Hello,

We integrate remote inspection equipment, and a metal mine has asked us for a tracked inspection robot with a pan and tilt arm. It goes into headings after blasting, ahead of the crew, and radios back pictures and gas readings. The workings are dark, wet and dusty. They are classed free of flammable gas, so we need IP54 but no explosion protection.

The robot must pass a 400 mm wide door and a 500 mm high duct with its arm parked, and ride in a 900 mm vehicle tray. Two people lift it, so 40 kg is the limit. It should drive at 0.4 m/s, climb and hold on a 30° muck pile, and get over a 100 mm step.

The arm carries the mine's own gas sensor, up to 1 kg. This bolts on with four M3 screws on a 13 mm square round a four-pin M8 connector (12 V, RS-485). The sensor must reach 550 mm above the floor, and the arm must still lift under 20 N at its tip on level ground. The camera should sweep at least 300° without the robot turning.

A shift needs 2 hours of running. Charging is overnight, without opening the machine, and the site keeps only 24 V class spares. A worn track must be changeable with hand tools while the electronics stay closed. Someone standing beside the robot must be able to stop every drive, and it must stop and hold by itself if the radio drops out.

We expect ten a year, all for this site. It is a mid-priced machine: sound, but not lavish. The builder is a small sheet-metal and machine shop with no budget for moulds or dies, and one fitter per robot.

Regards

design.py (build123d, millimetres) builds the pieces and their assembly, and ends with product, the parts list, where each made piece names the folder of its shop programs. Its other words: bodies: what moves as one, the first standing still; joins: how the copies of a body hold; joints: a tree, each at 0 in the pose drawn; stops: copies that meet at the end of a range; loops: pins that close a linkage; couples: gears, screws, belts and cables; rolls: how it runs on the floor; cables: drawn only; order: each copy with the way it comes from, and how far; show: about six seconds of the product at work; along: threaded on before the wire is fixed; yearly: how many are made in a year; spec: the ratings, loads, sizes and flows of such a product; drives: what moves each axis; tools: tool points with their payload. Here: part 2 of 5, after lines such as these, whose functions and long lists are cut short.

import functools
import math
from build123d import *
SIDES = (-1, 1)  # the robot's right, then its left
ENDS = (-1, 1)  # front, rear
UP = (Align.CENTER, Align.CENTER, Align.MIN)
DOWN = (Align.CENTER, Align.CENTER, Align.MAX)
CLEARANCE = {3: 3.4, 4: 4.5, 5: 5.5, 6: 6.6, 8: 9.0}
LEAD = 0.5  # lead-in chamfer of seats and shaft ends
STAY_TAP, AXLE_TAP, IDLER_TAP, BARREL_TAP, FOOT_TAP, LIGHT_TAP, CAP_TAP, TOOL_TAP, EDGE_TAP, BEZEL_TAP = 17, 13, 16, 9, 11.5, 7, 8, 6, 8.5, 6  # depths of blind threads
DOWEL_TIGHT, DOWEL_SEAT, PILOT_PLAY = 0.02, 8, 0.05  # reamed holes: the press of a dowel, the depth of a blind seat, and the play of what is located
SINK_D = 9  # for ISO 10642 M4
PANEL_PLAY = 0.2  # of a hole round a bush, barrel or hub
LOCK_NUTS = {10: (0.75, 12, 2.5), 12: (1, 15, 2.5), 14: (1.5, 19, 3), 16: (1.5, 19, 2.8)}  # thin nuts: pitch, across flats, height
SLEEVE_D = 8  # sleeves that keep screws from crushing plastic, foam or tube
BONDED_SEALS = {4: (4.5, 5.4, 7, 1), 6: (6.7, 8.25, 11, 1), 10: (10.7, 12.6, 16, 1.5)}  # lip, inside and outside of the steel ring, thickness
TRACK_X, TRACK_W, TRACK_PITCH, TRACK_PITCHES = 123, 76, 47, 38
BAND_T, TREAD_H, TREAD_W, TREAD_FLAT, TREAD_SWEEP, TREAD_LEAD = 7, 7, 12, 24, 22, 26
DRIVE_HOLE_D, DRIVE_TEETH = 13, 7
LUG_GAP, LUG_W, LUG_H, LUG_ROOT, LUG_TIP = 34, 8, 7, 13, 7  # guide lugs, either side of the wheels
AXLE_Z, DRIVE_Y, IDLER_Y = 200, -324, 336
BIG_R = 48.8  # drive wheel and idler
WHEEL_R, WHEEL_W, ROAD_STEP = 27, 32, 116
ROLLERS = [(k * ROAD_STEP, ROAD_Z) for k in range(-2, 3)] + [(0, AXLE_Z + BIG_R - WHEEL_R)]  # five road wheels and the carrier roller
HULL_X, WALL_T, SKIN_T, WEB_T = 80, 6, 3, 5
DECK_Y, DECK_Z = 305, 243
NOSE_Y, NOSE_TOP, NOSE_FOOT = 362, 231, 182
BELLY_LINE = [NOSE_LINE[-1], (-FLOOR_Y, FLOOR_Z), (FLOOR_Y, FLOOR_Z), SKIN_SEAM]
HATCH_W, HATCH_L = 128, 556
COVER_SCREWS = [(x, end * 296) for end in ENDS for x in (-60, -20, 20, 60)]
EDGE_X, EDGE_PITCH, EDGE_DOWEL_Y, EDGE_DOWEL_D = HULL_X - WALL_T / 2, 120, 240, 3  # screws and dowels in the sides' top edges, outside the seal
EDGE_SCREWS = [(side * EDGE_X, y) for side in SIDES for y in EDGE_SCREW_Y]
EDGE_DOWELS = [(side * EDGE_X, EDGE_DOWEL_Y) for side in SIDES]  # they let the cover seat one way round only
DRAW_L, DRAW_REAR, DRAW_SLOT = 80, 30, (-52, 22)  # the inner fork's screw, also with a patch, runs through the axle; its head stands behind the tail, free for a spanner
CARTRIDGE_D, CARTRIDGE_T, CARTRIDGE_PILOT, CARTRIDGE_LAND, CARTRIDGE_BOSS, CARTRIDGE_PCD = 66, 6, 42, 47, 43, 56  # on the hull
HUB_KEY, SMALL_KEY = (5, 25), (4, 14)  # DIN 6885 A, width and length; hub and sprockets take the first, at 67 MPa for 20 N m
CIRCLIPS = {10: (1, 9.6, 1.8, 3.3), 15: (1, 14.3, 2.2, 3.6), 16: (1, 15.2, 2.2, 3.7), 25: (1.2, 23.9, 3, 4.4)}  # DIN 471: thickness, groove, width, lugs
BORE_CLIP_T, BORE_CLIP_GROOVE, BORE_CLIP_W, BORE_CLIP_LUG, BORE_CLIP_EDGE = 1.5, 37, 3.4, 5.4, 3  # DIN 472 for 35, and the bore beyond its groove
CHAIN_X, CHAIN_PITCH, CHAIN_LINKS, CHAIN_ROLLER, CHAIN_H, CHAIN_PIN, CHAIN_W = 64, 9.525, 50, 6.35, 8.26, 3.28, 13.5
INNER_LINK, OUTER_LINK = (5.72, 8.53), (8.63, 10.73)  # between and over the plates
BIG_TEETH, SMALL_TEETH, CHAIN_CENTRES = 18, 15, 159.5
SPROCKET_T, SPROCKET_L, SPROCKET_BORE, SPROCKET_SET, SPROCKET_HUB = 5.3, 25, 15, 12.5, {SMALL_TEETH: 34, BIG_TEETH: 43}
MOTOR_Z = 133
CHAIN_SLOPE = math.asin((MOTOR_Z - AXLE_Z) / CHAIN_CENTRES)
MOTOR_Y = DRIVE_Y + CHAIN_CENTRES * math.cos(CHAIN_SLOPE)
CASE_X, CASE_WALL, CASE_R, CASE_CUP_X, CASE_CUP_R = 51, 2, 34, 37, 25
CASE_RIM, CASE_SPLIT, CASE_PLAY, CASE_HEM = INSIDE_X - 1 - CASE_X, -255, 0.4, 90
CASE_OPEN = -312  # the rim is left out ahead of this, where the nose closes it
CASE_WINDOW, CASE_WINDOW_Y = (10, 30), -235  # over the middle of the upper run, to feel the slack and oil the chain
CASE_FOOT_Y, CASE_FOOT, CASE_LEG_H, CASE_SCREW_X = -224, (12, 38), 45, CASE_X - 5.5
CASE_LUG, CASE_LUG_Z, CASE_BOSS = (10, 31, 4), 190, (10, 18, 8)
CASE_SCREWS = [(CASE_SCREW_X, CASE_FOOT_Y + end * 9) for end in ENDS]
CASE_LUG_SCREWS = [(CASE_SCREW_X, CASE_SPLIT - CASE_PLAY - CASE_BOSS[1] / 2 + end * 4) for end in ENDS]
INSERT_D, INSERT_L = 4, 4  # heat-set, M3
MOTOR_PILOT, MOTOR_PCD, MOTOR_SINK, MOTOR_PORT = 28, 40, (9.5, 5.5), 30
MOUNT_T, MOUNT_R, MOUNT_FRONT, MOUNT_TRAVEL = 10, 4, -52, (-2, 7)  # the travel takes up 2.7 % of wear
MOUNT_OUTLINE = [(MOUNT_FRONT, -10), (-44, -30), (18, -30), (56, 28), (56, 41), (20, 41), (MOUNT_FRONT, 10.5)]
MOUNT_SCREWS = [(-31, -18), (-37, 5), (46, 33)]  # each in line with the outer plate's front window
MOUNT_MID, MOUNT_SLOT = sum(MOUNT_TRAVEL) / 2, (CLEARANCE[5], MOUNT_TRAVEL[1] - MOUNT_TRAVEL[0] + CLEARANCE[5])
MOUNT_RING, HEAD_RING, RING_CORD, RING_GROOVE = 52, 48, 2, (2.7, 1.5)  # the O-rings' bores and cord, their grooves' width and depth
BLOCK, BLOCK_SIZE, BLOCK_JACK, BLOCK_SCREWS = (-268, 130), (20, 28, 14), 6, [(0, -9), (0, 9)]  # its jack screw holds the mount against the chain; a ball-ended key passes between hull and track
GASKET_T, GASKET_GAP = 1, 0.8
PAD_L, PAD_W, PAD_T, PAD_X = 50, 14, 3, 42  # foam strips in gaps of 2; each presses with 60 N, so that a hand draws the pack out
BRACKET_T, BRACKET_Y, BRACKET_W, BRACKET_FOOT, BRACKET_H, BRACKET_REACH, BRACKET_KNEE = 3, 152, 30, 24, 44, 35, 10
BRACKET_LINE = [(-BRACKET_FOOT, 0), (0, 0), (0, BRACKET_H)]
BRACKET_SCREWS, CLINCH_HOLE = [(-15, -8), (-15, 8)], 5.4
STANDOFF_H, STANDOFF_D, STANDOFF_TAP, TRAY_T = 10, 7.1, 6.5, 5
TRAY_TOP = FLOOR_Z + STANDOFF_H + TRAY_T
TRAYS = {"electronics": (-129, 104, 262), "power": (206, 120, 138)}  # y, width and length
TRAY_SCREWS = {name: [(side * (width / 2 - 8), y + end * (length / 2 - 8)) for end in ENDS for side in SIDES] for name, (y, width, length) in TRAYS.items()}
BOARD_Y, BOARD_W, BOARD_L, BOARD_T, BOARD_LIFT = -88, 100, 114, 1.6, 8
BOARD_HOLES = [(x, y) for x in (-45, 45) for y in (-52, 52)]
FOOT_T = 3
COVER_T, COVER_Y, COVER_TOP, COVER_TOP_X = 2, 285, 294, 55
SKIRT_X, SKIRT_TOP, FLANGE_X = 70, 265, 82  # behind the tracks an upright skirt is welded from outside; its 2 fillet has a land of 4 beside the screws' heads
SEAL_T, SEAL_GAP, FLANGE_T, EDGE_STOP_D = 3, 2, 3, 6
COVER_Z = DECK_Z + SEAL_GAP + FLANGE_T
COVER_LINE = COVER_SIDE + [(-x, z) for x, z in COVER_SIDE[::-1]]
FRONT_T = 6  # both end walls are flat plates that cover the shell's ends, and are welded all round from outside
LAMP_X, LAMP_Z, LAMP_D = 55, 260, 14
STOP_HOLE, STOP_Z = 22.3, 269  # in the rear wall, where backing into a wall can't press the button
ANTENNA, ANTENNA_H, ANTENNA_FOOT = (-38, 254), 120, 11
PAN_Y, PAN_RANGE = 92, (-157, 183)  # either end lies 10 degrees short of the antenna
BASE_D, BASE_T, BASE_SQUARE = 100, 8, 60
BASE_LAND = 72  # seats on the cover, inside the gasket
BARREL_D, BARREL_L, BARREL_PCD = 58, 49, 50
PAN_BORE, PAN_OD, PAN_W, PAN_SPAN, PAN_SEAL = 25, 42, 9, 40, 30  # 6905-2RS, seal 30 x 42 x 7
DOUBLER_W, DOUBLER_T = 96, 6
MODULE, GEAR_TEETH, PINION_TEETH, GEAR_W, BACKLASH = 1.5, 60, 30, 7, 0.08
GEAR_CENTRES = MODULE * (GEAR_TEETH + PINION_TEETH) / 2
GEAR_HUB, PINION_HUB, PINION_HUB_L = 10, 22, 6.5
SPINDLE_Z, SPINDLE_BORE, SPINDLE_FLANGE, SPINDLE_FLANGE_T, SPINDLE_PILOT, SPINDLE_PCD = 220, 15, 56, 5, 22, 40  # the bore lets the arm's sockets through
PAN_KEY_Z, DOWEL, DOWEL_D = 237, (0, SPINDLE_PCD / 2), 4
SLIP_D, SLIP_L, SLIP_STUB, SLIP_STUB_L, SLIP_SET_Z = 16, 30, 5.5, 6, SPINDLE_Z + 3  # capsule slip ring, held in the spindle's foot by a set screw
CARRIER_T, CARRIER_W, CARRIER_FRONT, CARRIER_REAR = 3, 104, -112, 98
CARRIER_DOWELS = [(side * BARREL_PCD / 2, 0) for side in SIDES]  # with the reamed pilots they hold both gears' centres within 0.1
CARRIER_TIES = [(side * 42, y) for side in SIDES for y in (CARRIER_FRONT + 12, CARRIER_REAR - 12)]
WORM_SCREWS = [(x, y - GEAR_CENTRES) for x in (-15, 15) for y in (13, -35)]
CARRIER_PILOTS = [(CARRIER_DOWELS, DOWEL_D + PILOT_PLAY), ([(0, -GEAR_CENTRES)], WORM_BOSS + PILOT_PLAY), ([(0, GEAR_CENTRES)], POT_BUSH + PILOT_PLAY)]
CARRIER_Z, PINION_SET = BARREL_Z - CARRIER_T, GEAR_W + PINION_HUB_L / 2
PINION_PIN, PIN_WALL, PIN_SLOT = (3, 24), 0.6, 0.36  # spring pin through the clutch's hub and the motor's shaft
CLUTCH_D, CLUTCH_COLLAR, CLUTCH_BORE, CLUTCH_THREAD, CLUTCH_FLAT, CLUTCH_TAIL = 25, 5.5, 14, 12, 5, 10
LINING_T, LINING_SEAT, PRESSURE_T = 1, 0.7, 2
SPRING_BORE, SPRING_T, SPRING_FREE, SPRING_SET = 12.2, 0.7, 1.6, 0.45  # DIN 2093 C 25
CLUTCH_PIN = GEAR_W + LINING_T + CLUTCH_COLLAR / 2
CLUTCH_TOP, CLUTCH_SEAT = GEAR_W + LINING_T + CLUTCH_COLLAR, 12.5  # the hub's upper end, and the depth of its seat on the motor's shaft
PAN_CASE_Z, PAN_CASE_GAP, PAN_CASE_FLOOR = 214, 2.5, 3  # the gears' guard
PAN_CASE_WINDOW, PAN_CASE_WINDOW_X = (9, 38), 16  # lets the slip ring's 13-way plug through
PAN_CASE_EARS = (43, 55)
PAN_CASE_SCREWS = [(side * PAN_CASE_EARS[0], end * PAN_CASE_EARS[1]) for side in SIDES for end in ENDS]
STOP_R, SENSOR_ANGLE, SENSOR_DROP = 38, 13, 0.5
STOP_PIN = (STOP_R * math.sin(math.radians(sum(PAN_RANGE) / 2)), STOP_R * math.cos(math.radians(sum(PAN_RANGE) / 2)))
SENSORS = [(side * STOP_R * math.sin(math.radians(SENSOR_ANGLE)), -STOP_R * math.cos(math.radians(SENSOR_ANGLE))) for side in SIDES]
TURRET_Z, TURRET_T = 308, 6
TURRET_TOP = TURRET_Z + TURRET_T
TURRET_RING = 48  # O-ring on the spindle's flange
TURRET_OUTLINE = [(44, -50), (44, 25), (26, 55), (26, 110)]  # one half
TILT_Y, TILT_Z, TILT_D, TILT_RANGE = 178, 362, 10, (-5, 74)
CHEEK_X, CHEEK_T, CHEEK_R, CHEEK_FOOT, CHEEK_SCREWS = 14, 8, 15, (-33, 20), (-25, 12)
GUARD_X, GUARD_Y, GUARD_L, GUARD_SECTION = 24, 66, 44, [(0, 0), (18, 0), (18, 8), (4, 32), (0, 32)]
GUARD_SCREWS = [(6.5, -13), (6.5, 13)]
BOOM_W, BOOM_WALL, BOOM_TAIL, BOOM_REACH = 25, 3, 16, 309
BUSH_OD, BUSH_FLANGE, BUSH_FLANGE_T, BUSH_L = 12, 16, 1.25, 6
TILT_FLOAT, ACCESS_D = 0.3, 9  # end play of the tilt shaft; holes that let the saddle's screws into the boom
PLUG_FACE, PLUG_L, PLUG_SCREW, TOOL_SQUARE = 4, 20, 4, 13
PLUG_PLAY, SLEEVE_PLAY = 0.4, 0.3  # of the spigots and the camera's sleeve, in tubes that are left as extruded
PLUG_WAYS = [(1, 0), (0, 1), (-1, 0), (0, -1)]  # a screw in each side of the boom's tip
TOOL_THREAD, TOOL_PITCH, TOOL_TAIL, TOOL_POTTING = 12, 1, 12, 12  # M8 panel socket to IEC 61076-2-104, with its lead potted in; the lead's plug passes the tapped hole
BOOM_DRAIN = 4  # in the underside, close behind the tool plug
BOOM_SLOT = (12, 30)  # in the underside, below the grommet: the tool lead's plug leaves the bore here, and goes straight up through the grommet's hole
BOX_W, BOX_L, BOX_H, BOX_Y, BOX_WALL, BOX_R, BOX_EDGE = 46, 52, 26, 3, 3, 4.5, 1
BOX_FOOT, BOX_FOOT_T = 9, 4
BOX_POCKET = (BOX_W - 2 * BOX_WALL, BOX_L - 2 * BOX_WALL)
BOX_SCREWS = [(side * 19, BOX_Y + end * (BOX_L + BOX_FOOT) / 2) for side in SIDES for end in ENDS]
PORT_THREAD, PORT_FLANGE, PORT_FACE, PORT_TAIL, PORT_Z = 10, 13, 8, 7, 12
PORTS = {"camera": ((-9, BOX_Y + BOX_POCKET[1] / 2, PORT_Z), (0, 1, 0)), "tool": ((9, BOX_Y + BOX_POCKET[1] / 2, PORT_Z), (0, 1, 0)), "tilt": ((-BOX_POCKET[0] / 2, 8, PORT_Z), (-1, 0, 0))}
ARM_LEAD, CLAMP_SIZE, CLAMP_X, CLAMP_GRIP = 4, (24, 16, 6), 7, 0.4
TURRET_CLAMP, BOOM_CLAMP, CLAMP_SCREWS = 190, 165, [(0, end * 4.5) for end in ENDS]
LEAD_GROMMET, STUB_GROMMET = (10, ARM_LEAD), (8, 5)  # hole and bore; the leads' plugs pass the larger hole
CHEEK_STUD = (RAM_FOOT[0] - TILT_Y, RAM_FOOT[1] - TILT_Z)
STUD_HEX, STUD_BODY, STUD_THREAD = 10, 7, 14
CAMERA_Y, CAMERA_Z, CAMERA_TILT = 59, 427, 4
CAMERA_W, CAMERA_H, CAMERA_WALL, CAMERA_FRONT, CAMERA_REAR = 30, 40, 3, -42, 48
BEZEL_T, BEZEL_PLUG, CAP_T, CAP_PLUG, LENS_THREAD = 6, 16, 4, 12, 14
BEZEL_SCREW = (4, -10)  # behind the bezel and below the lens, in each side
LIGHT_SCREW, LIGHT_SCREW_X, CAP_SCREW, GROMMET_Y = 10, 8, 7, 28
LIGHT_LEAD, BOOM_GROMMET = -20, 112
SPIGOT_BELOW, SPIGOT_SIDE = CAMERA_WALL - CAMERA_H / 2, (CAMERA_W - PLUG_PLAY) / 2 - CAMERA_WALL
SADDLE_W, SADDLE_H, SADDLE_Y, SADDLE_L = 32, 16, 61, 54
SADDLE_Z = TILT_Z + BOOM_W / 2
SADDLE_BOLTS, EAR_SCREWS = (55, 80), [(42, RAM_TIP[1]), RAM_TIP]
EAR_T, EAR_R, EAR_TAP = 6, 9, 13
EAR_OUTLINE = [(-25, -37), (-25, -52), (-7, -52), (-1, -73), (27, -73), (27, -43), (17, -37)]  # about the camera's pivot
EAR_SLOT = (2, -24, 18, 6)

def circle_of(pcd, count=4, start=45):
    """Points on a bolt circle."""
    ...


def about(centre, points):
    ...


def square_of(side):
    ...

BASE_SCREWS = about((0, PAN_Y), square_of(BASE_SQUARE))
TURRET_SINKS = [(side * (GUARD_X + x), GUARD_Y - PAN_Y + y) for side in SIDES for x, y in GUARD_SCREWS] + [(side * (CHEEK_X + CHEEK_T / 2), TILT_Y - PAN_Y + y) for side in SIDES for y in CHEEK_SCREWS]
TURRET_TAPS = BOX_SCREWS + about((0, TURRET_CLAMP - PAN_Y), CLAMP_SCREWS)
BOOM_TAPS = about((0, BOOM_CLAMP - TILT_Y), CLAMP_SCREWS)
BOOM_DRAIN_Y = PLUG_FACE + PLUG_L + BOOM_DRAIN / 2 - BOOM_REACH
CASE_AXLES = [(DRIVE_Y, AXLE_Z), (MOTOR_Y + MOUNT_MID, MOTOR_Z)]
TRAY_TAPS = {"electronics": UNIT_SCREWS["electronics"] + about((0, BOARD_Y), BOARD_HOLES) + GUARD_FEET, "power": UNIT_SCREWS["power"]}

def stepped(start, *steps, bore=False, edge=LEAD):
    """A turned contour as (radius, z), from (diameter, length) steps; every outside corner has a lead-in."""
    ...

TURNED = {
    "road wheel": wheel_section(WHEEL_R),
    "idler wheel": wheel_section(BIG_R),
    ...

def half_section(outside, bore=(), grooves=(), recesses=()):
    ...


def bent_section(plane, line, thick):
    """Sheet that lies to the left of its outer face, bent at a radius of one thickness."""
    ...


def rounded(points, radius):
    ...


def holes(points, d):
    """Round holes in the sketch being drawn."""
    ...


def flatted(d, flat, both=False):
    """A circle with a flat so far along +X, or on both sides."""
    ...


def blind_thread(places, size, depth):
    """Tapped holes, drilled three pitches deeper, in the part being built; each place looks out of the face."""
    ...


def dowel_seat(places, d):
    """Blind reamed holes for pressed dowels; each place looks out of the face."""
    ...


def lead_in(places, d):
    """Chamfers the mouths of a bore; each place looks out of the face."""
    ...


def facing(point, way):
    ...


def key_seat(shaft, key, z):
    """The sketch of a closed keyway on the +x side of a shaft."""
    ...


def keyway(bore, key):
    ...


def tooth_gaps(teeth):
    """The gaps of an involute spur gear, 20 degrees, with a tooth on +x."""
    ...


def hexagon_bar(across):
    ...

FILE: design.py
def make_left_motor_mount():
    """z = 0 lies on the hull. The gearhead's screws are sunk inside both O-rings."""
    with BuildPart() as mount:
        with BuildSketch():
            add(rounded(MOUNT_OUTLINE, MOUNT_R))
            holes([(0, 0)], MOTOR_PILOT + PILOT_PLAY)
            with Locations(*about((-MOUNT_MID, 0), MOUNT_SCREWS)):
                SlotOverall(*MOUNT_SLOT[::-1], mode=Mode.SUBTRACT)
        extrude(amount=MOUNT_T)
        with Locations(*[facing((x, y, 0), (0, 0, -1)) for x, y in circle_of(MOTOR_PCD)]):
            CounterBoreHole(CLEARANCE[5] / 2, MOTOR_SINK[0] / 2, MOTOR_SINK[1])
        for bore, z in ((MOUNT_RING, 0), (HEAD_RING, MOUNT_T - RING_GROOVE[1])):
            with BuildSketch(Plane.XY.offset(z)):
                Circle(bore / 2 + RING_GROOVE[0])
                holes([(0, 0)], bore)
            extrude(amount=RING_GROOVE[1], mode=Mode.SUBTRACT)
    return mount.part


def make_right_motor_mount():
    with BuildPart() as mount:
        add(make_left_motor_mount())
        mirror(about=Plane.XY.offset(MOUNT_T / 2), mode=Mode.REPLACE)
    return mount.part


def make_jack_block():
    with BuildPart() as block:
        with BuildSketch():
            RectangleRounded(*BLOCK_SIZE[:2], 2)
            holes(BLOCK_SCREWS, CLEARANCE[5])
        extrude(amount=BLOCK_SIZE[2])
        with Locations(facing((0, 0, BLOCK_JACK), (1, 0, 0))):
            Hole(6 / 2)
    return block.part


def case_outline(radius):
    """Round both of the chain's axles, and from there down to the electronics plate, along the belly's slope in front."""
    front, rear = (Vector(axle) for axle in CASE_AXLES)
    slope = (Vector(BELLY_LINE[1]) - Vector(BELLY_LINE[0])).normalized()
    touch = front + slope.rotate(Axis.Z, -90) * radius
    with BuildSketch() as outline:
        SlotCenterPoint((front + rear) / 2, rear, 2 * radius)
        Polygon(front, touch, touch + slope * (TRAY_TOP - touch.Y) / slope.Y, (rear.X + radius, TRAY_TOP), (rear.X + radius, rear.Y), rear, align=None)
    return outline.sketch


def make_left_chain_guard():
    """A hood, open below, that shuts the chain and the motor's sprocket in against the hull's side. It stands on the electronics plate."""
    inside, (foot_w, foot_l), motor_y = CASE_X + CASE_WALL, CASE_FOOT, CASE_AXLES[1][0]
    with BuildPart() as guard:
        with BuildSketch(Plane.YZ.offset(CASE_X)):
            add(case_outline(CASE_R + CASE_WALL))
        extrude(amount=CASE_RIM)
        with BuildSketch(Plane.YZ.offset(inside)):
            add(case_outline(CASE_R))
        extrude(amount=CASE_RIM, mode=Mode.SUBTRACT)
        with BuildSketch(Plane.YZ.offset(CASE_CUP_X)):  # channel over the hub
            SlotCenterPoint((motor_y, TRAY_TOP), CASE_AXLES[1], 2 * CASE_CUP_R)
        extrude(amount=CASE_X - CASE_CUP_X)
        with BuildSketch(Plane.YZ.offset(CASE_CUP_X + CASE_WALL - 0.5)):
            SlotCenterPoint((motor_y, TRAY_TOP), CASE_AXLES[1], 2 * (CASE_CUP_R - CASE_WALL))
        extrude(amount=inside - CASE_CUP_X, mode=Mode.SUBTRACT)
        with Locations((0, CASE_SPLIT, TRAY_TOP)):
            Box(HULL_X, DECK_Y, DECK_Z, align=Align.MIN, mode=Mode.INTERSECT)
        with BuildSketch(Plane.XY.offset(MOTOR_Z)):  # window
            with Locations((CHAIN_X, CASE_WINDOW_Y)):
                RectangleRounded(*CASE_WINDOW, 3)
        extrude(amount=DECK_Z, mode=Mode.SUBTRACT)
        with Locations((inside - foot_w / 2, CASE_FOOT_Y, TRAY_TOP)):
            Box(foot_w, foot_l, FOOT_T, align=UP)
        with BuildSketch(*[Plane.XZ.offset(k * (foot_l - CASE_WALL) / 2 - CASE_FOOT_Y) for k in (-1, 0, 1)]):  # ribs
            Polygon((inside - foot_w, TRAY_TOP + FOOT_T), (CASE_X, TRAY_TOP + FOOT_T), (CASE_X, TRAY_TOP + CASE_LEG_H), (CASE_X - 1, TRAY_TOP + CASE_LEG_H), align=None)
        extrude(amount=CASE_WALL / 2, both=True)
        with Locations((CASE_X, CASE_SPLIT - CASE_PLAY - CASE_BOSS[1], CASE_LUG_Z)):  # lug for the sprocket guard
            Box(*CASE_LUG, align=(Align.MAX, Align.MIN, Align.MIN))
        with Locations(*[(x, y, TRAY_TOP) for x, y in CASE_SCREWS], *[(x, y, CASE_LUG_Z) for x, y in CASE_LUG_SCREWS]):
            Cylinder(CLEARANCE[3] / 2, CASE_LUG[2], align=UP, mode=Mode.SUBTRACT)
    return guard.part


def make_right_chain_guard():
    with BuildPart() as guard:
        add(make_left_chain_guard())
        mirror(about=Plane.YZ, mode=Mode.REPLACE)
    return guard.part


def make_left_sprocket_guard():
    """Carries the chain guard on over the front sprocket, and hangs under its lug."""
    rear = CASE_SPLIT - CASE_PLAY
    with BuildPart() as guard:
        with BuildSketch(Plane.YZ.offset(CASE_X)):
            add(case_outline(CASE_R))
            with Locations((rear, CASE_HEM)):
                Rectangle(NOSE_Y, DECK_Z, align=(Align.MAX, Align.MIN), mode=Mode.INTERSECT)
        extrude(amount=CASE_WALL)
        with BuildSketch(Plane.YZ.offset(CASE_X)):  # rim
            add(case_outline(CASE_R + CASE_WALL))
            add(case_outline(CASE_R), mode=Mode.SUBTRACT)
            with Locations((CASE_OPEN, AXLE_Z)):
                Rectangle(rear - CASE_OPEN, DECK_Z, align=Align.MIN, mode=Mode.INTERSECT)
        extrude(amount=CASE_RIM)
        with Locations(facing((CASE_CUP_X, *CASE_AXLES[0]), (1, 0, 0))):  # cup over the hub
            Cylinder(CASE_CUP_R, CASE_X - CASE_CUP_X, align=UP)
            with Locations((0, 0, CASE_WALL - 0.5)):
                Cylinder(CASE_CUP_R - CASE_WALL, CASE_X + CASE_WALL - CASE_CUP_X, align=UP, mode=Mode.SUBTRACT)
        with Locations((CASE_X, rear, CASE_LUG_Z)):
            Box(*CASE_BOSS, align=Align.MAX)
        with Locations(*[(x, y, CASE_LUG_Z) for x, y in CASE_LUG_SCREWS]):
            Cylinder(INSERT_D / 2, CASE_BOSS[2], align=DOWN, mode=Mode.SUBTRACT)
    return guard.part


def make_right_sprocket_guard():
    with BuildPart() as guard:
        add(make_left_sprocket_guard())
        mirror(about=Plane.YZ, mode=Mode.REPLACE)
    return guard.part


def ring_gasket(outside, pilot, screws=(), thread=4):
    """Under the flange of whatever passes through the hull or the cover"""
    with BuildPart() as gasket:
        with BuildSketch():
            Circle(outside / 2)
            holes([(0, 0)], pilot + 0.3)
            if screws:
                holes(screws, CLEARANCE[thread])
        extrude(amount=GASKET_T)
    return gasket.part


def make_housing_gasket():
    return ring_gasket(CARTRIDGE_D, CARTRIDGE_LAND, circle_of(CARTRIDGE_PCD))


def make_pan_gasket():
    return ring_gasket(BASE_D, BASE_LAND, square_of(BASE_SQUARE), 6)


def make_lamp_gasket():
    return ring_gasket(LAMP_D, 10)


def make_antenna_gasket():
    return ring_gasket(ANTENNA_FOOT, 6)


def make_button_gasket():
    return ring_gasket(ESTOP_COLLAR, ESTOP_D)


def make_socket_gasket():
    return ring_gasket(SOCKET_FLANGE + 2, SOCKET_THREAD)


def make_left_battery_bracket():
    """Stands on the shelf behind the pack; its finger holds the pack in the tunnel."""
    with BuildPart() as bracket:
        extrude(bent_section(Plane.XZ, BRACKET_LINE, BRACKET_T), amount=BRACKET_W / 2, both=True)
        with BuildSketch(Plane.YZ):
            with Locations((-BRACKET_W / 2, BRACKET_KNEE)):
                Rectangle(BRACKET_REACH, BRACKET_H - BRACKET_KNEE, align=(Align.MAX, Align.MIN))
        extrude(amount=-BRACKET_T)
        fillet(bracket.edges().filter_by(Axis.X).group_by(Axis.Y)[0], 4)
        with Locations(*BRACKET_SCREWS):
            Hole(CLINCH_HOLE / 2)
    return bracket.part


def make_right_battery_bracket():
    with BuildPart() as bracket:
        add(make_left_battery_bracket())
        mirror(about=Plane.YZ, mode=Mode.REPLACE)
    return bracket.part


def make_battery_pad():
    with BuildPart() as pad:
        with BuildSketch():
            RectangleRounded(PAD_L, PAD_W, 6)
        extrude(amount=PAD_T)
    return pad.part


def tray(name):
    y, width, length = TRAYS[name]
    with BuildPart() as plate:
        with BuildSketch():
            with Locations((0, y)):
                RectangleRounded(width, length, 5)
            holes(TRAY_SCREWS[name], CLEARANCE[4])
            holes(TRAY_TAPS[name], 3)
        extrude(amount=TRAY_T)
    return plate.part


def make_electronics_plate():
    return tray("electronics")


def make_power_plate():
    return tray("power")


def make_control_board():
    with BuildPart() as board:
        with BuildSketch():
            Rectangle(BOARD_W, BOARD_L)
            holes(BOARD_HOLES, 3.2)
        extrude(amount=BOARD_T)
    return board.part


# Cover

def cover_frame(thick, end_hole, edge_hole):
    with BuildPart() as frame:
        with BuildSketch():
            RectangleRounded(2 * FLANGE_X, 2 * DECK_Y - 2, 4)
            RectangleRounded(HATCH_W, HATCH_L, 8, mode=Mode.SUBTRACT)
            holes(COVER_SCREWS, end_hole)
            holes(EDGE_SCREWS, edge_hole)
            holes(EDGE_DOWELS, CLEARANCE[EDGE_DOWEL_D])
        extrude(amount=thick)
    return frame.part


def make_cover_flange():
    return cover_frame(FLANGE_T, CLEARANCE[4], CLEARANCE[3])


def make_cover_gasket():
    return cover_frame(SEAL_T, SLEEVE_D + 0.2, EDGE_STOP_D + 0.2)


def make_cover_stop():
    """Lies in the gasket round each screw, so that the cover seats on metal with the foam squeezed by a third."""
    with BuildPart() as stop:
        with BuildSketch():
            Circle(SLEEVE_D / 2)
            holes([(0, 0)], CLEARANCE[4])
        extrude(amount=SEAL_GAP)
    return stop.part


def make_cover_shell():
    with BuildPart() as shell:
        extrude(bent_section(Plane.XZ.offset(COVER_T - COVER_Y), COVER_LINE, COVER_T), amount=2 * COVER_Y - COVER_T - FRONT_T, dir=(0, -1, 0))
        with BuildSketch(Plane.XY.offset(COVER_TOP)):
            with Locations((0, PAN_Y)):
                Circle(BARREL_D / 2 + 0.2)
            with Locations(*BASE_SCREWS, ANTENNA):
                Circle(CLEARANCE[6] / 2)
        extrude(amount=-COVER_T, mode=Mode.SUBTRACT)
    return shell.part


def cover_end(thick, ports, d):
    """Has the shell's outline, with z along Y."""
    with BuildPart() as end:
        with BuildSketch():
            Polygon(*COVER_LINE, align=None)
            fillet(vertices().filter_by(lambda v: v.Y > COVER_Z + 1), 2 * COVER_T)
            holes(ports, d)
        extrude(amount=thick)
    return end.part


def make_cover_front():
    return cover_end(FRONT_T, [(side * LAMP_X, LAMP_Z) for side in SIDES], 10 + PANEL_PLAY)


def make_cover_rear():
    return cover_end(COVER_T, [(0, STOP_Z)], STOP_HOLE)


# Pan drive

def make_deck_doubler():
    with BuildPart() as doubler:
        with BuildSketch():
            RectangleRounded(DOUBLER_W, DOUBLER_W, 8)
            holes([(0, 0)], BARREL_D + 0.4)
            holes(square_of(BASE_SQUARE), CLEARANCE[6])
        extrude(amount=DOUBLER_T)
    return doubler.part


def make_pan_housing():
    """Seats for two 6905 bearings and a 30 x 42 x 7 seal."""
    with BuildPart() as housing:
        revolve(half_section(**TURNED["pan housing"]), Axis.Z)
        with Locations(*square_of(BASE_SQUARE)):
            Hole(CLEARANCE[6] / 2)
        blind_thread([facing((x, y, 0), (0, 0, -1)) for x, y in circle_of(BARREL_PCD)], 4, BARREL_TAP)
        dowel_seat([facing((x, y, 0), (0, 0, -1)) for x, y in CARRIER_DOWELS], DOWEL_D)
    return housing.part


def make_pan_spacer():
    with BuildPart() as spacer:
        revolve(half_section(**TURNED["pan spacer"]), Axis.Z)
    return spacer.part


def make_pan_spindle():
    with BuildPart() as spindle:
        revolve(half_section(**TURNED["pan spindle"]), Axis.Z)
        extrude(key_seat(PAN_BORE, SMALL_KEY, PAN_KEY_Z), amount=5, mode=Mode.SUBTRACT)
        with Locations(*[(x, y, TURRET_Z) for x, y in circle_of(SPINDLE_PCD)]):
            Hole(4 / 2)
        with Locations((*DOWEL, TURRET_Z)):
            Hole((DOWEL_D - DOWEL_TIGHT) / 2)
        with Locations(facing((0, 0, SLIP_SET_Z), (1, 0, 0))):
            Cylinder(3 / 2, PAN_BORE, align=UP, mode=Mode.SUBTRACT)  # the slip ring's set screw
    return spindle.part


def make_pan_gear():
    with BuildPart() as gear:
        revolve(half_section(**TURNED["pan gear"]), Axis.Z)
        extrude(tooth_gaps(GEAR_TEETH), amount=GEAR_W, dir=(0, 0, 1), mode=Mode.SUBTRACT)
        keyway(PAN_BORE, SMALL_KEY)
        with Locations(STOP_PIN):
            Hole((DOWEL_D - DOWEL_TIGHT) / 2)
    return gear.part


def pinion(name):
    with BuildPart() as gear:
        revolve(half_section(**TURNED[name]), Axis.Z)
        extrude(tooth_gaps(PINION_TEETH), amount=GEAR_W, dir=(0, 0, 1), mode=Mode.SUBTRACT)
    return gear.part


def make_pan_pinion():
    return pinion("pan pinion")


def make_clutch_hub():
    """Pinned to the motor's shaft. The pinion turns on its seat, from z = 0 up; two flats on the M12 x 1 thread drive the pressure plate."""
    with BuildPart() as hub:
        revolve(half_section(**TURNED["clutch hub"]), Axis.Z)
        with Locations(*[(side * (CLUTCH_FLAT + CLUTCH_THREAD / 2), 0, -LINING_SEAT) for side in SIDES]):
            Box(CLUTCH_THREAD, CLUTCH_THREAD, CLUTCH_TAIL, align=DOWN, mode=Mode.SUBTRACT)
        with Locations((0, 0, CLUTCH_TOP - CLUTCH_SEAT)):
            Cylinder(WORM_SHAFT / 2, CLUTCH_SEAT, align=UP, mode=Mode.SUBTRACT)
            Cone(0, WORM_SHAFT / 2 - 0.1, 0.3 * (WORM_SHAFT - 0.2), align=DOWN, mode=Mode.SUBTRACT)
        lead_in([Pos(0, 0, CLUTCH_TOP)], WORM_SHAFT)
        with Locations(facing((0, 0, CLUTCH_PIN), (1, 0, 0))):
            Hole(PINION_PIN[0] / 2)
    return hub.part


def make_friction_washer():
    return make_ring(CLUTCH_BORE + PANEL_PLAY, CLUTCH_D, LINING_T)


def make_pressure_plate():
    with BuildPart() as plate:
        with BuildSketch():
            Circle(CLUTCH_D / 2 + 0.5)
            add(flatted(CLUTCH_THREAD + PANEL_PLAY, CLUTCH_FLAT + PANEL_PLAY / 2, both=True), mode=Mode.SUBTRACT)
        extrude(amount=PRESSURE_T)
    return plate.part


def make_sensor_gear():
    with BuildPart() as gear:
        add(pinion("sensor gear"))
        with Locations(facing((0, 0, PINION_SET), (1, 0, 0))):
            Cylinder(4 / 2, PINION_HUB, align=UP, mode=Mode.SUBTRACT)  # set screw on the shaft's flat
    return gear.part


def make_pan_carrier():
    """Hangs under the housing on two dowels, with the motor, the potentiometer, the limit switches and the stop."""
    with BuildPart() as carrier:
        with BuildSketch():
            with Locations((0, (CARRIER_FRONT + CARRIER_REAR) / 2)):
                RectangleRounded(CARRIER_W, CARRIER_REAR - CARRIER_FRONT, 10)
            holes([(0, 0)], PAN_OD - 5)
            holes(circle_of(BARREL_PCD) + WORM_SCREWS + [(0, -STOP_R)], CLEARANCE[4])
            holes(CARRIER_TIES, CLEARANCE[6])
            for points, d in CARRIER_PILOTS:
                holes(points, d)
            holes(SENSORS, 5)  # M5 x 0.5
            holes(PAN_CASE_SCREWS, 3)
        extrude(amount=CARRIER_T)
    return carrier.part


def gear_train(gap):
    """The outline that lies so far outside the three gears."""
    big, small = (MODULE * (teeth + 2) / 2 + gap for teeth in (GEAR_TEETH, PINION_TEETH))
    flare = math.degrees(math.asin((big - small) / GEAR_CENTRES))
    with BuildSketch() as train:
        with BuildLine():
            wheel = CenterArc((0, 0), big, 0, flare)
            end = CenterArc((0, GEAR_CENTRES), small, flare, 90 - flare)
            Line(wheel @ 1, end @ 0)
            mirror(about=Plane.XZ)
            mirror(about=Plane.YZ)
        make_face()
    return train.sketch


def make_gear_guard():
    """Shuts the gears in against the carrier; a grommet in its floor holds the slip ring's stub, whose lead comes in from the window beside it."""
    high = CARRIER_Z - PAN_CASE_Z
    with BuildPart() as guard:
        extrude(gear_train(PAN_CASE_GAP + CASE_WALL), amount=high, dir=(0, 0, 1))
        with BuildSketch(Plane.XY.offset(high)):  # ears
            with Locations(*[(0, end * PAN_CASE_EARS[1]) for end in ENDS]):
                SlotCenterToCenter(2 * PAN_CASE_EARS[0], 12)
            holes(PAN_CASE_SCREWS, CLEARANCE[3])
        extrude(amount=-FOOT_T)
        with BuildSketch(Plane.XY.offset(PAN_CASE_FLOOR)):
            add(gear_train(PAN_CASE_GAP))
        extrude(amount=high, mode=Mode.SUBTRACT)
        with BuildSketch():
            Circle(STUB_GROMMET[0] / 2)
            Rectangle(PAN_CASE_WINDOW_X, STUB_GROMMET[1], align=(Align.MIN, Align.CENTER))
            with Locations((PAN_CASE_WINDOW_X, 0)):
                RectangleRounded(*PAN_CASE_WINDOW, 2)
        extrude(amount=PAN_CASE_FLOOR, mode=Mode.SUBTRACT)
    return guard.part


# Turret, boom and camera

def make_turret_plate():
    with BuildPart() as plate:
        with BuildSketch():
            add(rounded(TURRET_OUTLINE + [(-x, y) for x, y in TURRET_OUTLINE[::-1]], 8))
            holes([(0, 0)], SPINDLE_PILOT + 0.2)
            holes(circle_of(SPINDLE_PCD), CLEARANCE[4])
            holes([DOWEL], DOWEL_D + 0.1)
            holes(TURRET_TAPS, 3)
        extrude(amount=TURRET_T)
        with BuildSketch():
            Circle(TURRET_RING / 2 + RING_GROOVE[0])
            holes([(0, 0)], TURRET_RING)
        extrude(amount=RING_GROOVE[1], mode=Mode.SUBTRACT)
        lead_in([facing((*DOWEL, 0), (0, 0, -1))], DOWEL_D + 0.1)
        with Locations(*[facing((x, y, 0), (0, 0, -1)) for x, y in TURRET_SINKS]):
            CounterSinkHole(CLEARANCE[4] / 2, SINK_D / 2, counter_sink_angle=90)
    return plate.part


def make_junction_box():
    """Open below. Its feet seat on the turret plate, and its rim squeezes the gasket between them."""
    with BuildPart() as box:
        with BuildSketch(Pos(0, BOX_Y)):
            RectangleRounded(BOX_W, BOX_L, BOX_R)
        extrude(amount=BOX_H)
        chamfer(box.faces().sort_by(Axis.Z)[-1].edges(), BOX_EDGE)
        with BuildSketch(Pos(0, BOX_Y)):
            RectangleRounded(BOX_W, BOX_L + 2 * BOX_FOOT, BOX_R)
        extrude(amount=BOX_FOOT_T)
        with BuildSketch(Pos(0, BOX_Y)):
            RectangleRounded(*BOX_POCKET, BOX_R)
        extrude(amount=BOX_H - BOX_WALL, mode=Mode.SUBTRACT)
        with Locations((0, BOX_Y)):
            Box(BOX_W, BOX_L, GASKET_GAP, align=UP, mode=Mode.SUBTRACT)
        with Locations(*BOX_SCREWS):
            Hole(CLEARANCE[3] / 2)
        with Locations(*[facing(at, way) for at, way in PORTS.values()]):
            Cylinder((PORT_THREAD + PANEL_PLAY) / 2, BOX_WALL, align=UP, mode=Mode.SUBTRACT)
    return box.part


def make_box_gasket():
    with BuildPart() as gasket:
        with BuildSketch():
            RectangleRounded(BOX_W, BOX_L - PANEL_PLAY, BOX_R)
            RectangleRounded(*BOX_POCKET, BOX_R, mode=Mode.SUBTRACT)
        extrude(amount=GASKET_T)
    return gasket.part


def make_lead_clamp():
    """Its two grooves are shallower than the leads, which it squeezes against what it is screwed to."""
    width, length, high = CLAMP_SIZE
    with BuildPart() as clamp:
        with BuildSketch():
            RectangleRounded(width, length, 2)
            holes(CLAMP_SCREWS, CLEARANCE[3])
        extrude(amount=high)
        with BuildSketch(Plane.XZ):
            with Locations(*[(side * CLAMP_X, 0) for side in SIDES]):
                SlotOverall(2 * (ARM_LEAD - CLAMP_GRIP), ARM_LEAD, rotation=90)
        extrude(amount=length, both=True, mode=Mode.SUBTRACT)
    return clamp.part


def crowned(radius, points):
    """An upright that closes in a round top about the origin; the points run from its front to its rear."""
    touch = lambda p, way: Vector(radius, 0).rotate(Axis.Z, math.degrees(math.atan2(p[1], p[0]) + way * math.acos(radius / math.hypot(*p))))
    first, last = touch(points[0], -1), touch(points[-1], 1)
    with BuildSketch() as upright:
        with BuildLine():
            Polyline(first, *points, last)
            ThreePointArc(last, (0, radius), first)
        make_face()
    return upright.sketch

def make_cheek():
    foot = TURRET_TOP - TILT_Z
    with BuildPart() as cheek:
        with BuildSketch():
            add(crowned(CHEEK_R, [(CHEEK_FOOT[0], foot + 14), (CHEEK_FOOT[0], foot), (CHEEK_FOOT[1], foot)]))
            holes([(0, 0)], TILT_D)
            holes([CHEEK_STUD], 6)
        extrude(amount=CHEEK_T)
        lead_in([Pos(0, 0, CHEEK_T), facing((0, 0, 0), (0, 0, -1))], TILT_D)
        blind_thread([facing((y, foot, CHEEK_T / 2), (0, -1, 0)) for y in CHEEK_SCREWS], 4, FOOT_TAP)
    return cheek.part


def make_boom_guard():
    with BuildPart() as guard:
        with BuildSketch(Plane.XZ):
            Polygon(*GUARD_SECTION, align=None)
        extrude(amount=GUARD_L / 2, both=True)
        blind_thread([facing((x, y, 0), (0, 0, -1)) for x, y in GUARD_SCREWS], 4, FOOT_TAP)
    return guard.part


def make_boom():
    tip = PLUG_FACE - BOOM_REACH
    with BuildPart() as boom:
        with BuildSketch(Plane.XZ.offset(-BOOM_TAIL)):
            Rectangle(BOOM_W, BOOM_W)
            Rectangle(BOOM_W - 2 * BOOM_WALL, BOOM_W - 2 * BOOM_WALL, mode=Mode.SUBTRACT)
        extrude(amount=BOOM_TAIL - tip)
        with Locations(Plane.YZ):
            Hole(BUSH_OD / 2)
        with Locations(*[facing((0, tip + PLUG_SCREW, 0), (x, 0, z)) for x, z in PLUG_WAYS[:2]]):
            Hole(CLEARANCE[3] / 2)
        lead_in([facing((side * BOOM_W / 2, 0, 0), (side, 0, 0)) for side in SIDES], BUSH_OD)
        with Locations(*[(0, y - TILT_Y) for y in SADDLE_BOLTS]):
            Hole(CLEARANCE[5] / 2)
            Cylinder(ACCESS_D / 2, BOOM_W, align=DOWN, mode=Mode.SUBTRACT)
        with Locations((0, BOOM_GROMMET - TILT_Y)):
            Cylinder(LEAD_GROMMET[0] / 2, BOOM_W, align=UP, mode=Mode.SUBTRACT)
        with Locations(*BOOM_TAPS):
            Cylinder(3 / 2, BOOM_W, align=UP, mode=Mode.SUBTRACT)
        with Locations((0, BOOM_DRAIN_Y)):
            Cylinder(BOOM_DRAIN / 2, BOOM_W, align=DOWN, mode=Mode.SUBTRACT)
        with BuildSketch(Pos(0, BOOM_GROMMET - TILT_Y)):
            SlotOverall(*BOOM_SLOT[::-1], rotation=90)
        extrude(amount=-BOOM_W, mode=Mode.SUBTRACT)
    return boom.part


def make_tilt_shaft():
    with BuildPart() as shaft:
        revolve(half_section(**TURNED["tilt shaft"]), Axis.Z)
    return shaft.part


def make_tilt_bush():
    with BuildPart() as bush:
        revolve(half_section(**TURNED["tilt bush"]), Axis.Z)
    return bush.part


def make_actuator_stud():
    with BuildPart() as stud:
        revolve(half_section(**TURNED["actuator stud"]), Axis.Z)
        extrude(hexagon_bar(STUD_HEX), amount=30, both=True, mode=Mode.INTERSECT)
    return stud.part


def make_saddle():
    with BuildPart() as saddle:
        Box(SADDLE_W, SADDLE_L, SADDLE_H, align=UP)
        with Locations(*[(0, y - SADDLE_Y) for y in SADDLE_BOLTS]):
            Hole(5 / 2)
        blind_thread([facing((side * SADDLE_W / 2, y - SADDLE_Y, z - SADDLE_Z), (side, 0, 0)) for side in SIDES for y, z in EAR_SCREWS], 6, EAR_TAP)
    return saddle.part


def make_camera_ear():
    with BuildPart() as ear:
        with BuildSketch() as outline:
            add(crowned(EAR_R, EAR_OUTLINE))
            fillet(outline.vertices().filter_by(lambda v: v.Y < -2 * EAR_R), 3)
            with Locations(EAR_SLOT[:2]):
                SlotOverall(*EAR_SLOT[2:], rotation=90, mode=Mode.SUBTRACT)
            holes([(0, 0)], CLEARANCE[5])
            holes(about((-CAMERA_Y, -CAMERA_Z), EAR_SCREWS), CLEARANCE[6])
        extrude(amount=EAR_T)
    return ear.part


CAMERA_HOLES = [(side * LIGHT_SCREW_X, CAMERA_FRONT + LIGHT_SCREW, CLEARANCE[3]) for side in SIDES] + [(0, CAMERA_REAR - CAP_SCREW, CLEARANCE[3]), (0, GROMMET_Y, LEAD_GROMMET[0]), (0, LIGHT_LEAD, 3)]


def make_camera_housing():
    with BuildPart() as housing:
        with BuildSketch(Plane.XZ.offset(-CAMERA_REAR)):
            Rectangle(CAMERA_W, CAMERA_H)
            Rectangle(CAMERA_W - 2 * CAMERA_WALL, CAMERA_H - 2 * CAMERA_WALL, mode=Mode.SUBTRACT)
        extrude(amount=CAMERA_REAR - CAMERA_FRONT)
        with Locations(Plane.YZ):
            Hole(CLEARANCE[5] / 2)
            with Locations((CAMERA_FRONT + BEZEL_SCREW[0], BEZEL_SCREW[1])):
                Hole(CLEARANCE[3] / 2)
        for x, y, d in CAMERA_HOLES:
            with Locations((x, y)):
                Cylinder(d / 2, CAMERA_H, align=DOWN, mode=Mode.SUBTRACT)
    return housing.part


def make_camera_sleeve():
    with BuildPart() as sleeve:
        revolve(half_section(**TURNED["camera sleeve"]), Axis.Z)
    return sleeve.part


# width and height of the tube, its wall, the face's thickness, the spigot's length, and how far it lies low: the camera's two seat on the floor, where their screws draw them
PLUGS = {"bezel": (CAMERA_W, CAMERA_H, CAMERA_WALL, BEZEL_T, BEZEL_PLUG, PLUG_PLAY / 2), "cap": (CAMERA_W, CAMERA_H, CAMERA_WALL, CAP_T, CAP_PLUG, PLUG_PLAY / 2),
         "tool": (BOOM_W, BOOM_W, BOOM_WALL, PLUG_FACE, PLUG_L, 0)}


def tube_plug(width, height, wall, face, length, low):
    with BuildPart() as plug:
        with BuildSketch():
            RectangleRounded(width, height, 1)
        extrude(amount=-face)
        with BuildSketch(Pos(0, -low)):
            RectangleRounded(width - 2 * wall - PLUG_PLAY, height - 2 * wall - PLUG_PLAY, 2)
        extrude(amount=length)
        chamfer(plug.faces().sort_by(Axis.Z)[-1].edges(), LEAD)
    return plug.part


def make_camera_bezel():
    """The camera turns in a plain bore until its view is level, and a lock nut behind the spigot clamps it"""
    with BuildPart() as bezel:
        add(tube_plug(*PLUGS["bezel"]))
        Hole((LENS_THREAD + PANEL_PLAY) / 2)
        lead_in([facing((0, 0, -BEZEL_T), (0, 0, -1))], LENS_THREAD + PANEL_PLAY)
        blind_thread([facing((side * LIGHT_SCREW_X, SPIGOT_BELOW, LIGHT_SCREW), (0, -1, 0)) for side in SIDES], 3, LIGHT_TAP)
        blind_thread([facing((side * SPIGOT_SIDE, *BEZEL_SCREW[::-1]), (side, 0, 0)) for side in SIDES], 3, BEZEL_TAP)
    return bezel.part


def make_camera_cap():
    with BuildPart() as cap:
        add(tube_plug(*PLUGS["cap"]))
        blind_thread([facing((0, SPIGOT_BELOW, CAP_SCREW), (0, -1, 0))], 3, CAP_TAP)
    return cap.part


def make_tool_plug():
    """Closes the boom and carries the gas sensor or tool on four M3, round the socket that feeds and reads it."""
    with BuildPart() as plug:
        add(tube_plug(*PLUGS["tool"]))
        Hole((TOOL_THREAD - TOOL_PITCH) / 2)
        lead_in([Pos(0, 0, PLUG_L)], TOOL_THREAD - TOOL_PITCH)
        with Locations((0, 0, -PLUG_FACE)):
            Cylinder(TOOL_THREAD / 2, TOOL_TAIL + 2, align=UP, mode=Mode.SUBTRACT)  # M12 x 1
        with Locations(*[facing((0, 0, PLUG_SCREW), (x, y, 0)) for x, y in PLUG_WAYS[:2]]):
            Hole(3 / 2)
        blind_thread([facing((x, y, -PLUG_FACE), (0, 0, -1)) for x, y in square_of(TOOL_SQUARE)], 3, TOOL_TAP)
    return plug.part


# Bought parts

def track_path(offset):
    """The closed line that lies so far outside the wheels, from the top of the drive wheel forward."""
    wheels = [(Vector(DRIVE_Y, AXLE_Z), BIG_R + offset), (Vector(*ROLLERS[0]), WHEEL_R + offset), (Vector(*ROLLERS[-2]), WHEEL_R + offset), (Vector(IDLER_Y, AXLE_Z), BIG_R + offset)]
    normals = [(b - a).normalized().rotate(Axis.Z, -math.degrees(math.acos((r - s) / (b - a).length))) for (a, r), (b, s) in zip(wheels, wheels[1:] + wheels[:1])]
    edges = []
    for k, (centre, r) in enumerate(wheels):
        arrive, leave, (after, s) = normals[k - 1], normals[k], wheels[(k + 1) % 4]
        edges.append(Edge.make_three_point_arc(centre + arrive * r, centre + (arrive + leave).normalized() * r, centre + leave * r))
        edges.append(Edge.make_line(centre + leave * r, after + leave * s))
    return edges


def on_track(pitches):
    """The place on the band's middle so many pitches along: X along the track, Y across it, Z outward."""
    edges = track_path(BAND_T / 2)
    run = pitches % TRACK_PITCHES / TRACK_PITCHES * sum(e.length for e in edges)
    for edge in edges:
        if run <= edge.length:
            along = edge.tangent_at(run / edge.length)
            return Plane(origin=edge.position_at(run / edge.length), x_dir=along, z_dir=along.rotate(Axis.Z, -90))
        run -= edge.length


def track_ring(inner, outer):
    return Face(Wire(track_path(outer)), [Wire(track_path(inner))])


def make_track():
    edge = [(-TREAD_SWEEP, -TRACK_W / 2 - 1), (0, -TREAD_FLAT / 2), (0, TREAD_FLAT / 2), (-TREAD_SWEEP, TRACK_W / 2 + 1)]
    with BuildPart() as tread:
        for k in range(TRACK_PITCHES):
            with BuildSketch(on_track(k + (TREAD_LEAD - TREAD_SWEEP) / TRACK_PITCH).offset(-BAND_T)):
                Polygon(*about((TREAD_SWEEP, 0), edge + [(x - TREAD_W, y) for x, y in edge[::-1]]), align=None)
        extrude(amount=2 * BAND_T + TREAD_H)
        extrude(track_ring(BAND_T, BAND_T + TREAD_H), amount=TRACK_W / 2, both=True, mode=Mode.INTERSECT)
    with BuildPart() as track:
        extrude(track_ring(0, BAND_T), amount=TRACK_W / 2, both=True)
        add(tread.part)
        with Locations(*[on_track(k) for k in range(TRACK_PITCHES)]):
            Cylinder(DRIVE_HOLE_D / 2, 2 * BAND_T, mode=Mode.SUBTRACT)
        with BuildSketch(Plane.XY.offset(LUG_GAP / 2), Plane.XY.offset(-LUG_GAP / 2 - LUG_W)):
            with Locations(*[Location(p.origin, math.degrees(math.atan2(p.x_dir.Y, p.x_dir.X))) for p in (on_track(k / 2) for k in range(2 * TRACK_PITCHES))]):
                Polygon((-LUG_ROOT / 2, 1), (LUG_ROOT / 2, 1), (LUG_TIP / 2, BAND_T / 2 + LUG_H), (-LUG_TIP / 2, BAND_T / 2 + LUG_H), align=None)
        extrude(amount=LUG_W)
    return track.part


SCREW_HEADS = {"ISO4762": {3: (5.5, 3, 2.5), 4: (7, 4, 3), 5: (8.5, 5, 4), 6: (10, 6, 5), 8: (13, 8, 6)},  # diameter, height, key
               "ISO7380": {3: (5.7, 1.65, 2), 4: (7.6, 2.2, 2.5), 5: (9.5, 2.75, 3), 6: (10.5, 3.3, 4), 8: (14, 4.4, 5)},
               "ISO10642": {4: (8.96, 0, 2.5)}, "ISO4026": {3: (3, 0, 1.5), 4: (4, 0, 2), 5: (5, 0, 2.5), 6: (6, 0, 3)}}
NUTS = {"ISO10511": {4: (7, 3.2, 5), 5: (8, 4.7, 6.2), 6: (10, 5.2, 7), 10: (16, 8.4, 11.4)}, "ISO4035": {6: (10, 3.2, 3.2), 10: (16, 5, 5)}}  # across flats, hexagon, height


@functools.cache
def make_screw(standard, size, length):
    head, high, key = SCREW_HEADS[standard][size]
    with BuildPart() as screw:
        Cylinder(size / 2, length, align=DOWN)
        chamfer(screw.edges().group_by(Axis.Z)[0], 0.1 * size)
        if standard == "ISO10642":
            Cone(size / 2, head / 2, (head - size) / 2, align=DOWN)
        elif standard == "ISO4762":
            Cylinder(head / 2, high, align=UP)
            chamfer(screw.edges().group_by(Axis.Z)[-1], 0.08 * size)
        elif standard == "ISO7380":
            with BuildSketch(Plane.XZ):
                with BuildLine():
                    Polyline((0.2 * head, high), (0, high), (0, 0), (head / 2, 0), (head / 2, 0.15 * high))
                    RadiusArc((0.2 * head, high), (head / 2, 0.15 * high), 0.6 * head)
                make_face()
            revolve(axis=Axis.Z)
        with BuildSketch(Plane.XY.offset(high)):
            RegularPolygon(key / 2, 6, major_radius=False)
        extrude(amount=-0.45 * size, mode=Mode.SUBTRACT)
    return screw.part


@functools.cache
def make_flange_screw(length):
    """ISO 7380-2, M5."""
    with BuildPart() as screw:
        add(make_screw("ISO7380", 5, length))
        add(make_ring(8, 11.8, 0.9))
    return screw.part


def make_draw_screw():
    """ISO 4017, M6."""
    with BuildPart() as screw:
        Cylinder(6 / 2, DRAW_L, align=DOWN)
        chamfer(screw.edges().group_by(Axis.Z)[0], 0.6)
        extrude(hexagon_bar(10), amount=4)
    return screw.part


def make_clinch_nut():
    with BuildPart() as nut:
        Cylinder(7.9 / 2, 2, align=UP)
        Cylinder(CLINCH_HOLE / 2, 0.9, align=DOWN)
        Hole(4 / 2)
    return nut.part


def make_o_ring(bore):
    with BuildPart() as ring:
        Torus((bore + RING_CORD) / 2, RING_CORD / 2)
    return ring.part


@functools.cache
def make_nut(standard, size):
    across, hexagon, high = NUTS[standard][size]
    with BuildPart() as nut:
        extrude(hexagon_bar(across), amount=hexagon)
        Cylinder(0.46 * across, high, align=UP)
        Hole(size / 2)
    return nut.part


@functools.cache
def make_lock_nut(size):
    _, across, high = LOCK_NUTS[size]
    with BuildPart() as nut:
        extrude(hexagon_bar(across), amount=high)
        Hole(size / 2)
    return nut.part


def make_insert():
    with BuildPart() as insert:
        Cylinder(INSERT_D / 2, INSERT_L, align=DOWN)
        Hole(3 / 2)
    return insert.part


def make_disc_spring():
    """Drawn at its free height; the outer edge stands on z = 0."""
    with BuildPart() as spring:
        with BuildSketch(Plane.XZ):
            Polygon((CLUTCH_D / 2, 0), (CLUTCH_D / 2, SPRING_T), (SPRING_BORE / 2, SPRING_FREE), (SPRING_BORE / 2, SPRING_FREE - SPRING_T), align=None)
        revolve(axis=Axis.Z)
    return spring.part


@functools.cache
def make_ring(bore, outside, thick):
    """A washer, sleeve or standoff."""
    with BuildPart() as ring:
        Cylinder(outside / 2, thick, align=UP)
        Hole(bore / 2)
    return ring.part


def make_standoff():
    with BuildPart() as standoff:
        Cylinder(STANDOFF_D / 2, STANDOFF_H, align=UP)
        with Locations((0, 0, STANDOFF_H)):
            Hole(4 / 2, STANDOFF_TAP)
    return standoff.part


def make_seal_ring(size):
    return make_ring(*BONDED_SEALS[size][1:])


@functools.cache
def make_seal_lip(size):
    """The rubber of a bonded seal; it stands proud of the steel until the screw is tight."""
    bore, web, _, thick = BONDED_SEALS[size]
    r, w, proud = bore / 2, web / 2 - 0.01, 0.15 * thick
    with BuildPart() as lip:
        with BuildSketch(Plane.XZ):
            Polygon((r, 0.3 * thick), (r + (w - r) / 4, -proud), ((r + w) / 2, -proud), (w, 0), (w, thick), ((r + w) / 2, thick + proud), (r + (w - r) / 4, thick + proud), (r, 0.7 * thick), align=None)
        revolve(axis=Axis.Z)
    return lip.part


def make_socket_cap():
    """Screws over the charge socket; its seal lies on the socket's rim, at z = 0."""
    with BuildPart() as cap:
        revolve(half_section([(9.5, -5), (9.5, 2), (8.5, 3)], [(SOCKET_THREAD / 2, -5), (SOCKET_THREAD / 2, 0), (0, 0), (0, 3)]), Axis.Z)
    return cap.part


@functools.cache
def make_inner_ring(bore, land, width):
    with BuildPart() as ring:
        revolve(half_section(stepped(0, (land, width)), stepped(0, (bore, width), bore=True)), Axis.Z)
    return ring.part


@functools.cache
def make_outer_ring(land, outside, width):
    """With its balls and both seals, which lie a little below the faces."""
    with BuildPart() as ring:
        Cylinder(outside / 2, width, align=UP)
        chamfer(ring.edges(), 0.3)
        with Locations((0, 0, 0), (0, 0, width)):
            Cylinder(outside / 2 - 2.3, 0.6, mode=Mode.SUBTRACT)
        Hole(land / 2 + 0.1)
    return ring.part


@functools.cache
def make_lip_seal(shaft, outside, width):
    r, wall = shaft / 2, outside / 2
    with BuildPart() as seal:
        with BuildSketch(Plane.XZ):
            Polygon((r + 1.5, 0), (wall - 0.4, 0), (wall, 0.7), (wall, width - 0.7), (wall - 0.4, width), (wall - 1.3, width), (wall - 1.3, 2), (r + 2.3, 2), (r + 2.3, width - 0.4), (r + 1.6, width - 0.4), (r, width - 2), (r + 1.4, 2), align=None)
        revolve(axis=Axis.Z)
    return seal.part


@functools.cache
def make_circlip(shaft):
    thick, groove, wide, lug = CIRCLIPS[shaft]
    with BuildPart() as ring:
        with BuildSketch():
            with Locations((0, 0.2 * wide)):
                Circle(groove / 2 + 0.8 * wide)
            Rectangle(2.7 * lug, groove / 2 + lug, align=(Align.CENTER, Align.MAX))
            Circle(groove / 2 + lug, mode=Mode.INTERSECT)
            Circle(groove / 2, mode=Mode.SUBTRACT)
            Rectangle(0.85 * lug, groove, align=(Align.CENTER, Align.MAX), mode=Mode.SUBTRACT)
            holes(circle_of(groove + lug, 2, -90 - math.degrees(0.9 * lug / (groove / 2 + lug / 2)))[:1] + circle_of(groove + lug, 2, -90 + math.degrees(0.9 * lug / (groove / 2 + lug / 2)))[:1], 0.45 * lug)
        extrude(amount=thick)
    return ring.part


def make_bore_circlip():
    outer = BORE_CLIP_GROOVE / 2
    with BuildPart() as ring:
        with BuildSketch():
            Circle(outer)
            holes([(0, -0.2 * BORE_CLIP_W)], 2 * outer - 1.6 * BORE_CLIP_W)
            with Locations((0, 1 - outer)):
                Rectangle(3.1 * BORE_CLIP_LUG, 2 * BORE_CLIP_LUG)
                Rectangle(2 * BORE_CLIP_W, 3 * BORE_CLIP_LUG, mode=Mode.SUBTRACT)
            Circle(outer, mode=Mode.INTERSECT)
            holes([(side * 5.9, 4.1 - outer) for side in SIDES], 2.5)
        extrude(amount=BORE_CLIP_T)
    return ring.part


def make_e_clip():
    with BuildPart() as clip:
        add(make_ring(4, 9, 0.7))
        Box(9, 3.3, 2, align=(Align.MIN, Align.CENTER, Align.CENTER), mode=Mode.SUBTRACT)
    return clip.part


def make_small_key():
    with BuildPart() as key:
        with BuildSketch():
            SlotOverall(*SMALL_KEY[::-1])
        extrude(amount=SMALL_KEY[0])
        chamfer(key.faces().filter_by(Axis.Z).edges(), 0.2)
    return key.part


def make_dowel(d, length):
    with BuildPart() as pin:
        Cylinder(d / 2, length, align=UP)
        chamfer(pin.edges(), 0.1 * d)
    return pin.part


def make_spring_pin():
    """ISO 8752, as fitted."""
    d, length = PINION_PIN
    with BuildPart() as pin:
        with Locations((0, 0, -length / 2)):
            Cylinder(d / 2, length)
            chamfer(pin.edges().filter_by(GeomType.CIRCLE), PIN_WALL, PIN_WALL / 2)
            Cylinder(d / 2 - PIN_WALL, length, mode=Mode.SUBTRACT)
        with Locations((0, -d / 2, -length / 2)):
            Box(PIN_SLOT, d, length, mode=Mode.SUBTRACT)
    return pin.part


def make_gland():
    with BuildPart() as gland:
        revolve(half_section([(6, -8), (6, 5.5), (8.35, 5.5), (8.35, 16), (7.9, 18), (6, 22)], [(3.25, -8), (3.25, 22)]), Axis.Z)
        with BuildSketch():
            add(hexagon_bar(15))
            holes([(0, 0)], 12)
        extrude(amount=3.5)
    return gland.part


def sprocket_radius(teeth):
    return CHAIN_PITCH / 2 / math.sin(math.pi / teeth)


CHAIN_FLARE = math.asin((sprocket_radius(BIG_TEETH) - sprocket_radius(SMALL_TEETH)) / CHAIN_CENTRES)
CHAIN_RUN = CHAIN_CENTRES * math.cos(CHAIN_FLARE) / CHAIN_PITCH  # pitches in a straight run
CHAIN_LEAVES = 90 - math.degrees(CHAIN_FLARE - CHAIN_SLOPE)  # where the upper run touches both sprockets
CHAIN_START = CHAIN_LEAVES * BIG_TEETH / 360 % 1
MOTOR_TURN = CHAIN_LEAVES - (CHAIN_START - CHAIN_RUN) % 1 * 360 / SMALL_TEETH


@functools.cache
def make_chain_link(inner):
    between, over = INNER_LINK if inner else OUTER_LINK
    with BuildPart() as link:
        with BuildSketch():
            SlotCenterToCenter(CHAIN_PITCH, CHAIN_H)
        extrude(amount=over / 2, both=True)
        Box(3 * CHAIN_PITCH, CHAIN_H, between, mode=Mode.SUBTRACT)
        with Locations((-CHAIN_PITCH / 2, 0), (CHAIN_PITCH / 2, 0)):
            Cylinder(CHAIN_ROLLER / 2 if inner else CHAIN_PIN / 2, between if inner else CHAIN_W)
    return link.part


def make_chain():
    """Drawn round its sprockets, about the front shaft."""
    big, small = sprocket_radius(BIG_TEETH), sprocket_radius(SMALL_TEETH)
    motor = Vector(MOTOR_Y - DRIVE_Y, MOTOR_Z - AXLE_Z)
    wrap = SMALL_TEETH * (0.5 - CHAIN_FLARE / math.pi)
    returns = CHAIN_LEAVES - wrap * 360 / SMALL_TEETH
    spoke = lambda r, angle: Vector(r, 0).rotate(Axis.Z, angle)
    pins = []
    for s in (k + CHAIN_START for k in range(CHAIN_LINKS)):
        if s < CHAIN_RUN:
            pins.append(spoke(big, CHAIN_LEAVES) + spoke(s * CHAIN_PITCH, CHAIN_LEAVES - 90))
        elif s < CHAIN_RUN + wrap:
            pins.append(motor + spoke(small, CHAIN_LEAVES - (s - CHAIN_RUN) * 360 / SMALL_TEETH))
        elif s < 2 * CHAIN_RUN + wrap:
            pins.append(motor + spoke(small, returns) + spoke((s - CHAIN_RUN - wrap) * CHAIN_PITCH, returns - 90))
        else:
            pins.append(spoke(big, CHAIN_LEAVES + (CHAIN_LINKS - s) * 360 / BIG_TEETH))
    places = [Location((p + q) / 2, math.degrees(math.atan2(q.Y - p.Y, q.X - p.X))) for p, q in zip(pins, pins[1:] + pins[:1])]
    with BuildPart() as chain:
        add([make_chain_link(k % 2 == 0).moved(place) for k, place in enumerate(places)])
    return chain.part


def make_sprocket(teeth):
    """Hub along +z; a tooth gap, the keyway and one set screw on +x, the other on +y."""
    pitch, seat = sprocket_radius(teeth), 0.52 * CHAIN_ROLLER
    with BuildPart() as sprocket:
        with BuildSketch():
            Circle(pitch + 1.9)
            with PolarLocations(pitch, teeth):
                Circle(seat, mode=Mode.SUBTRACT)
                Polygon((-0.4 * seat, -0.91 * seat), (2, -1.35 * seat), (2, 1.35 * seat), (-0.4 * seat, 0.91 * seat), align=None, mode=Mode.SUBTRACT)
        extrude(amount=SPROCKET_T / 2, both=True)
        Cylinder(SPROCKET_HUB[teeth] / 2, SPROCKET_L - SPROCKET_T / 2, align=UP)
        Hole(SPROCKET_BORE / 2)
        keyway(SPROCKET_BORE, HUB_KEY)
        with Locations(*[facing((0, 0, SPROCKET_SET), way) for way in ((1, 0, 0), (0, 1, 0))]):
            Cylinder(5 / 2, SPROCKET_HUB[teeth], align=UP, mode=Mode.SUBTRACT)
    return sprocket.part
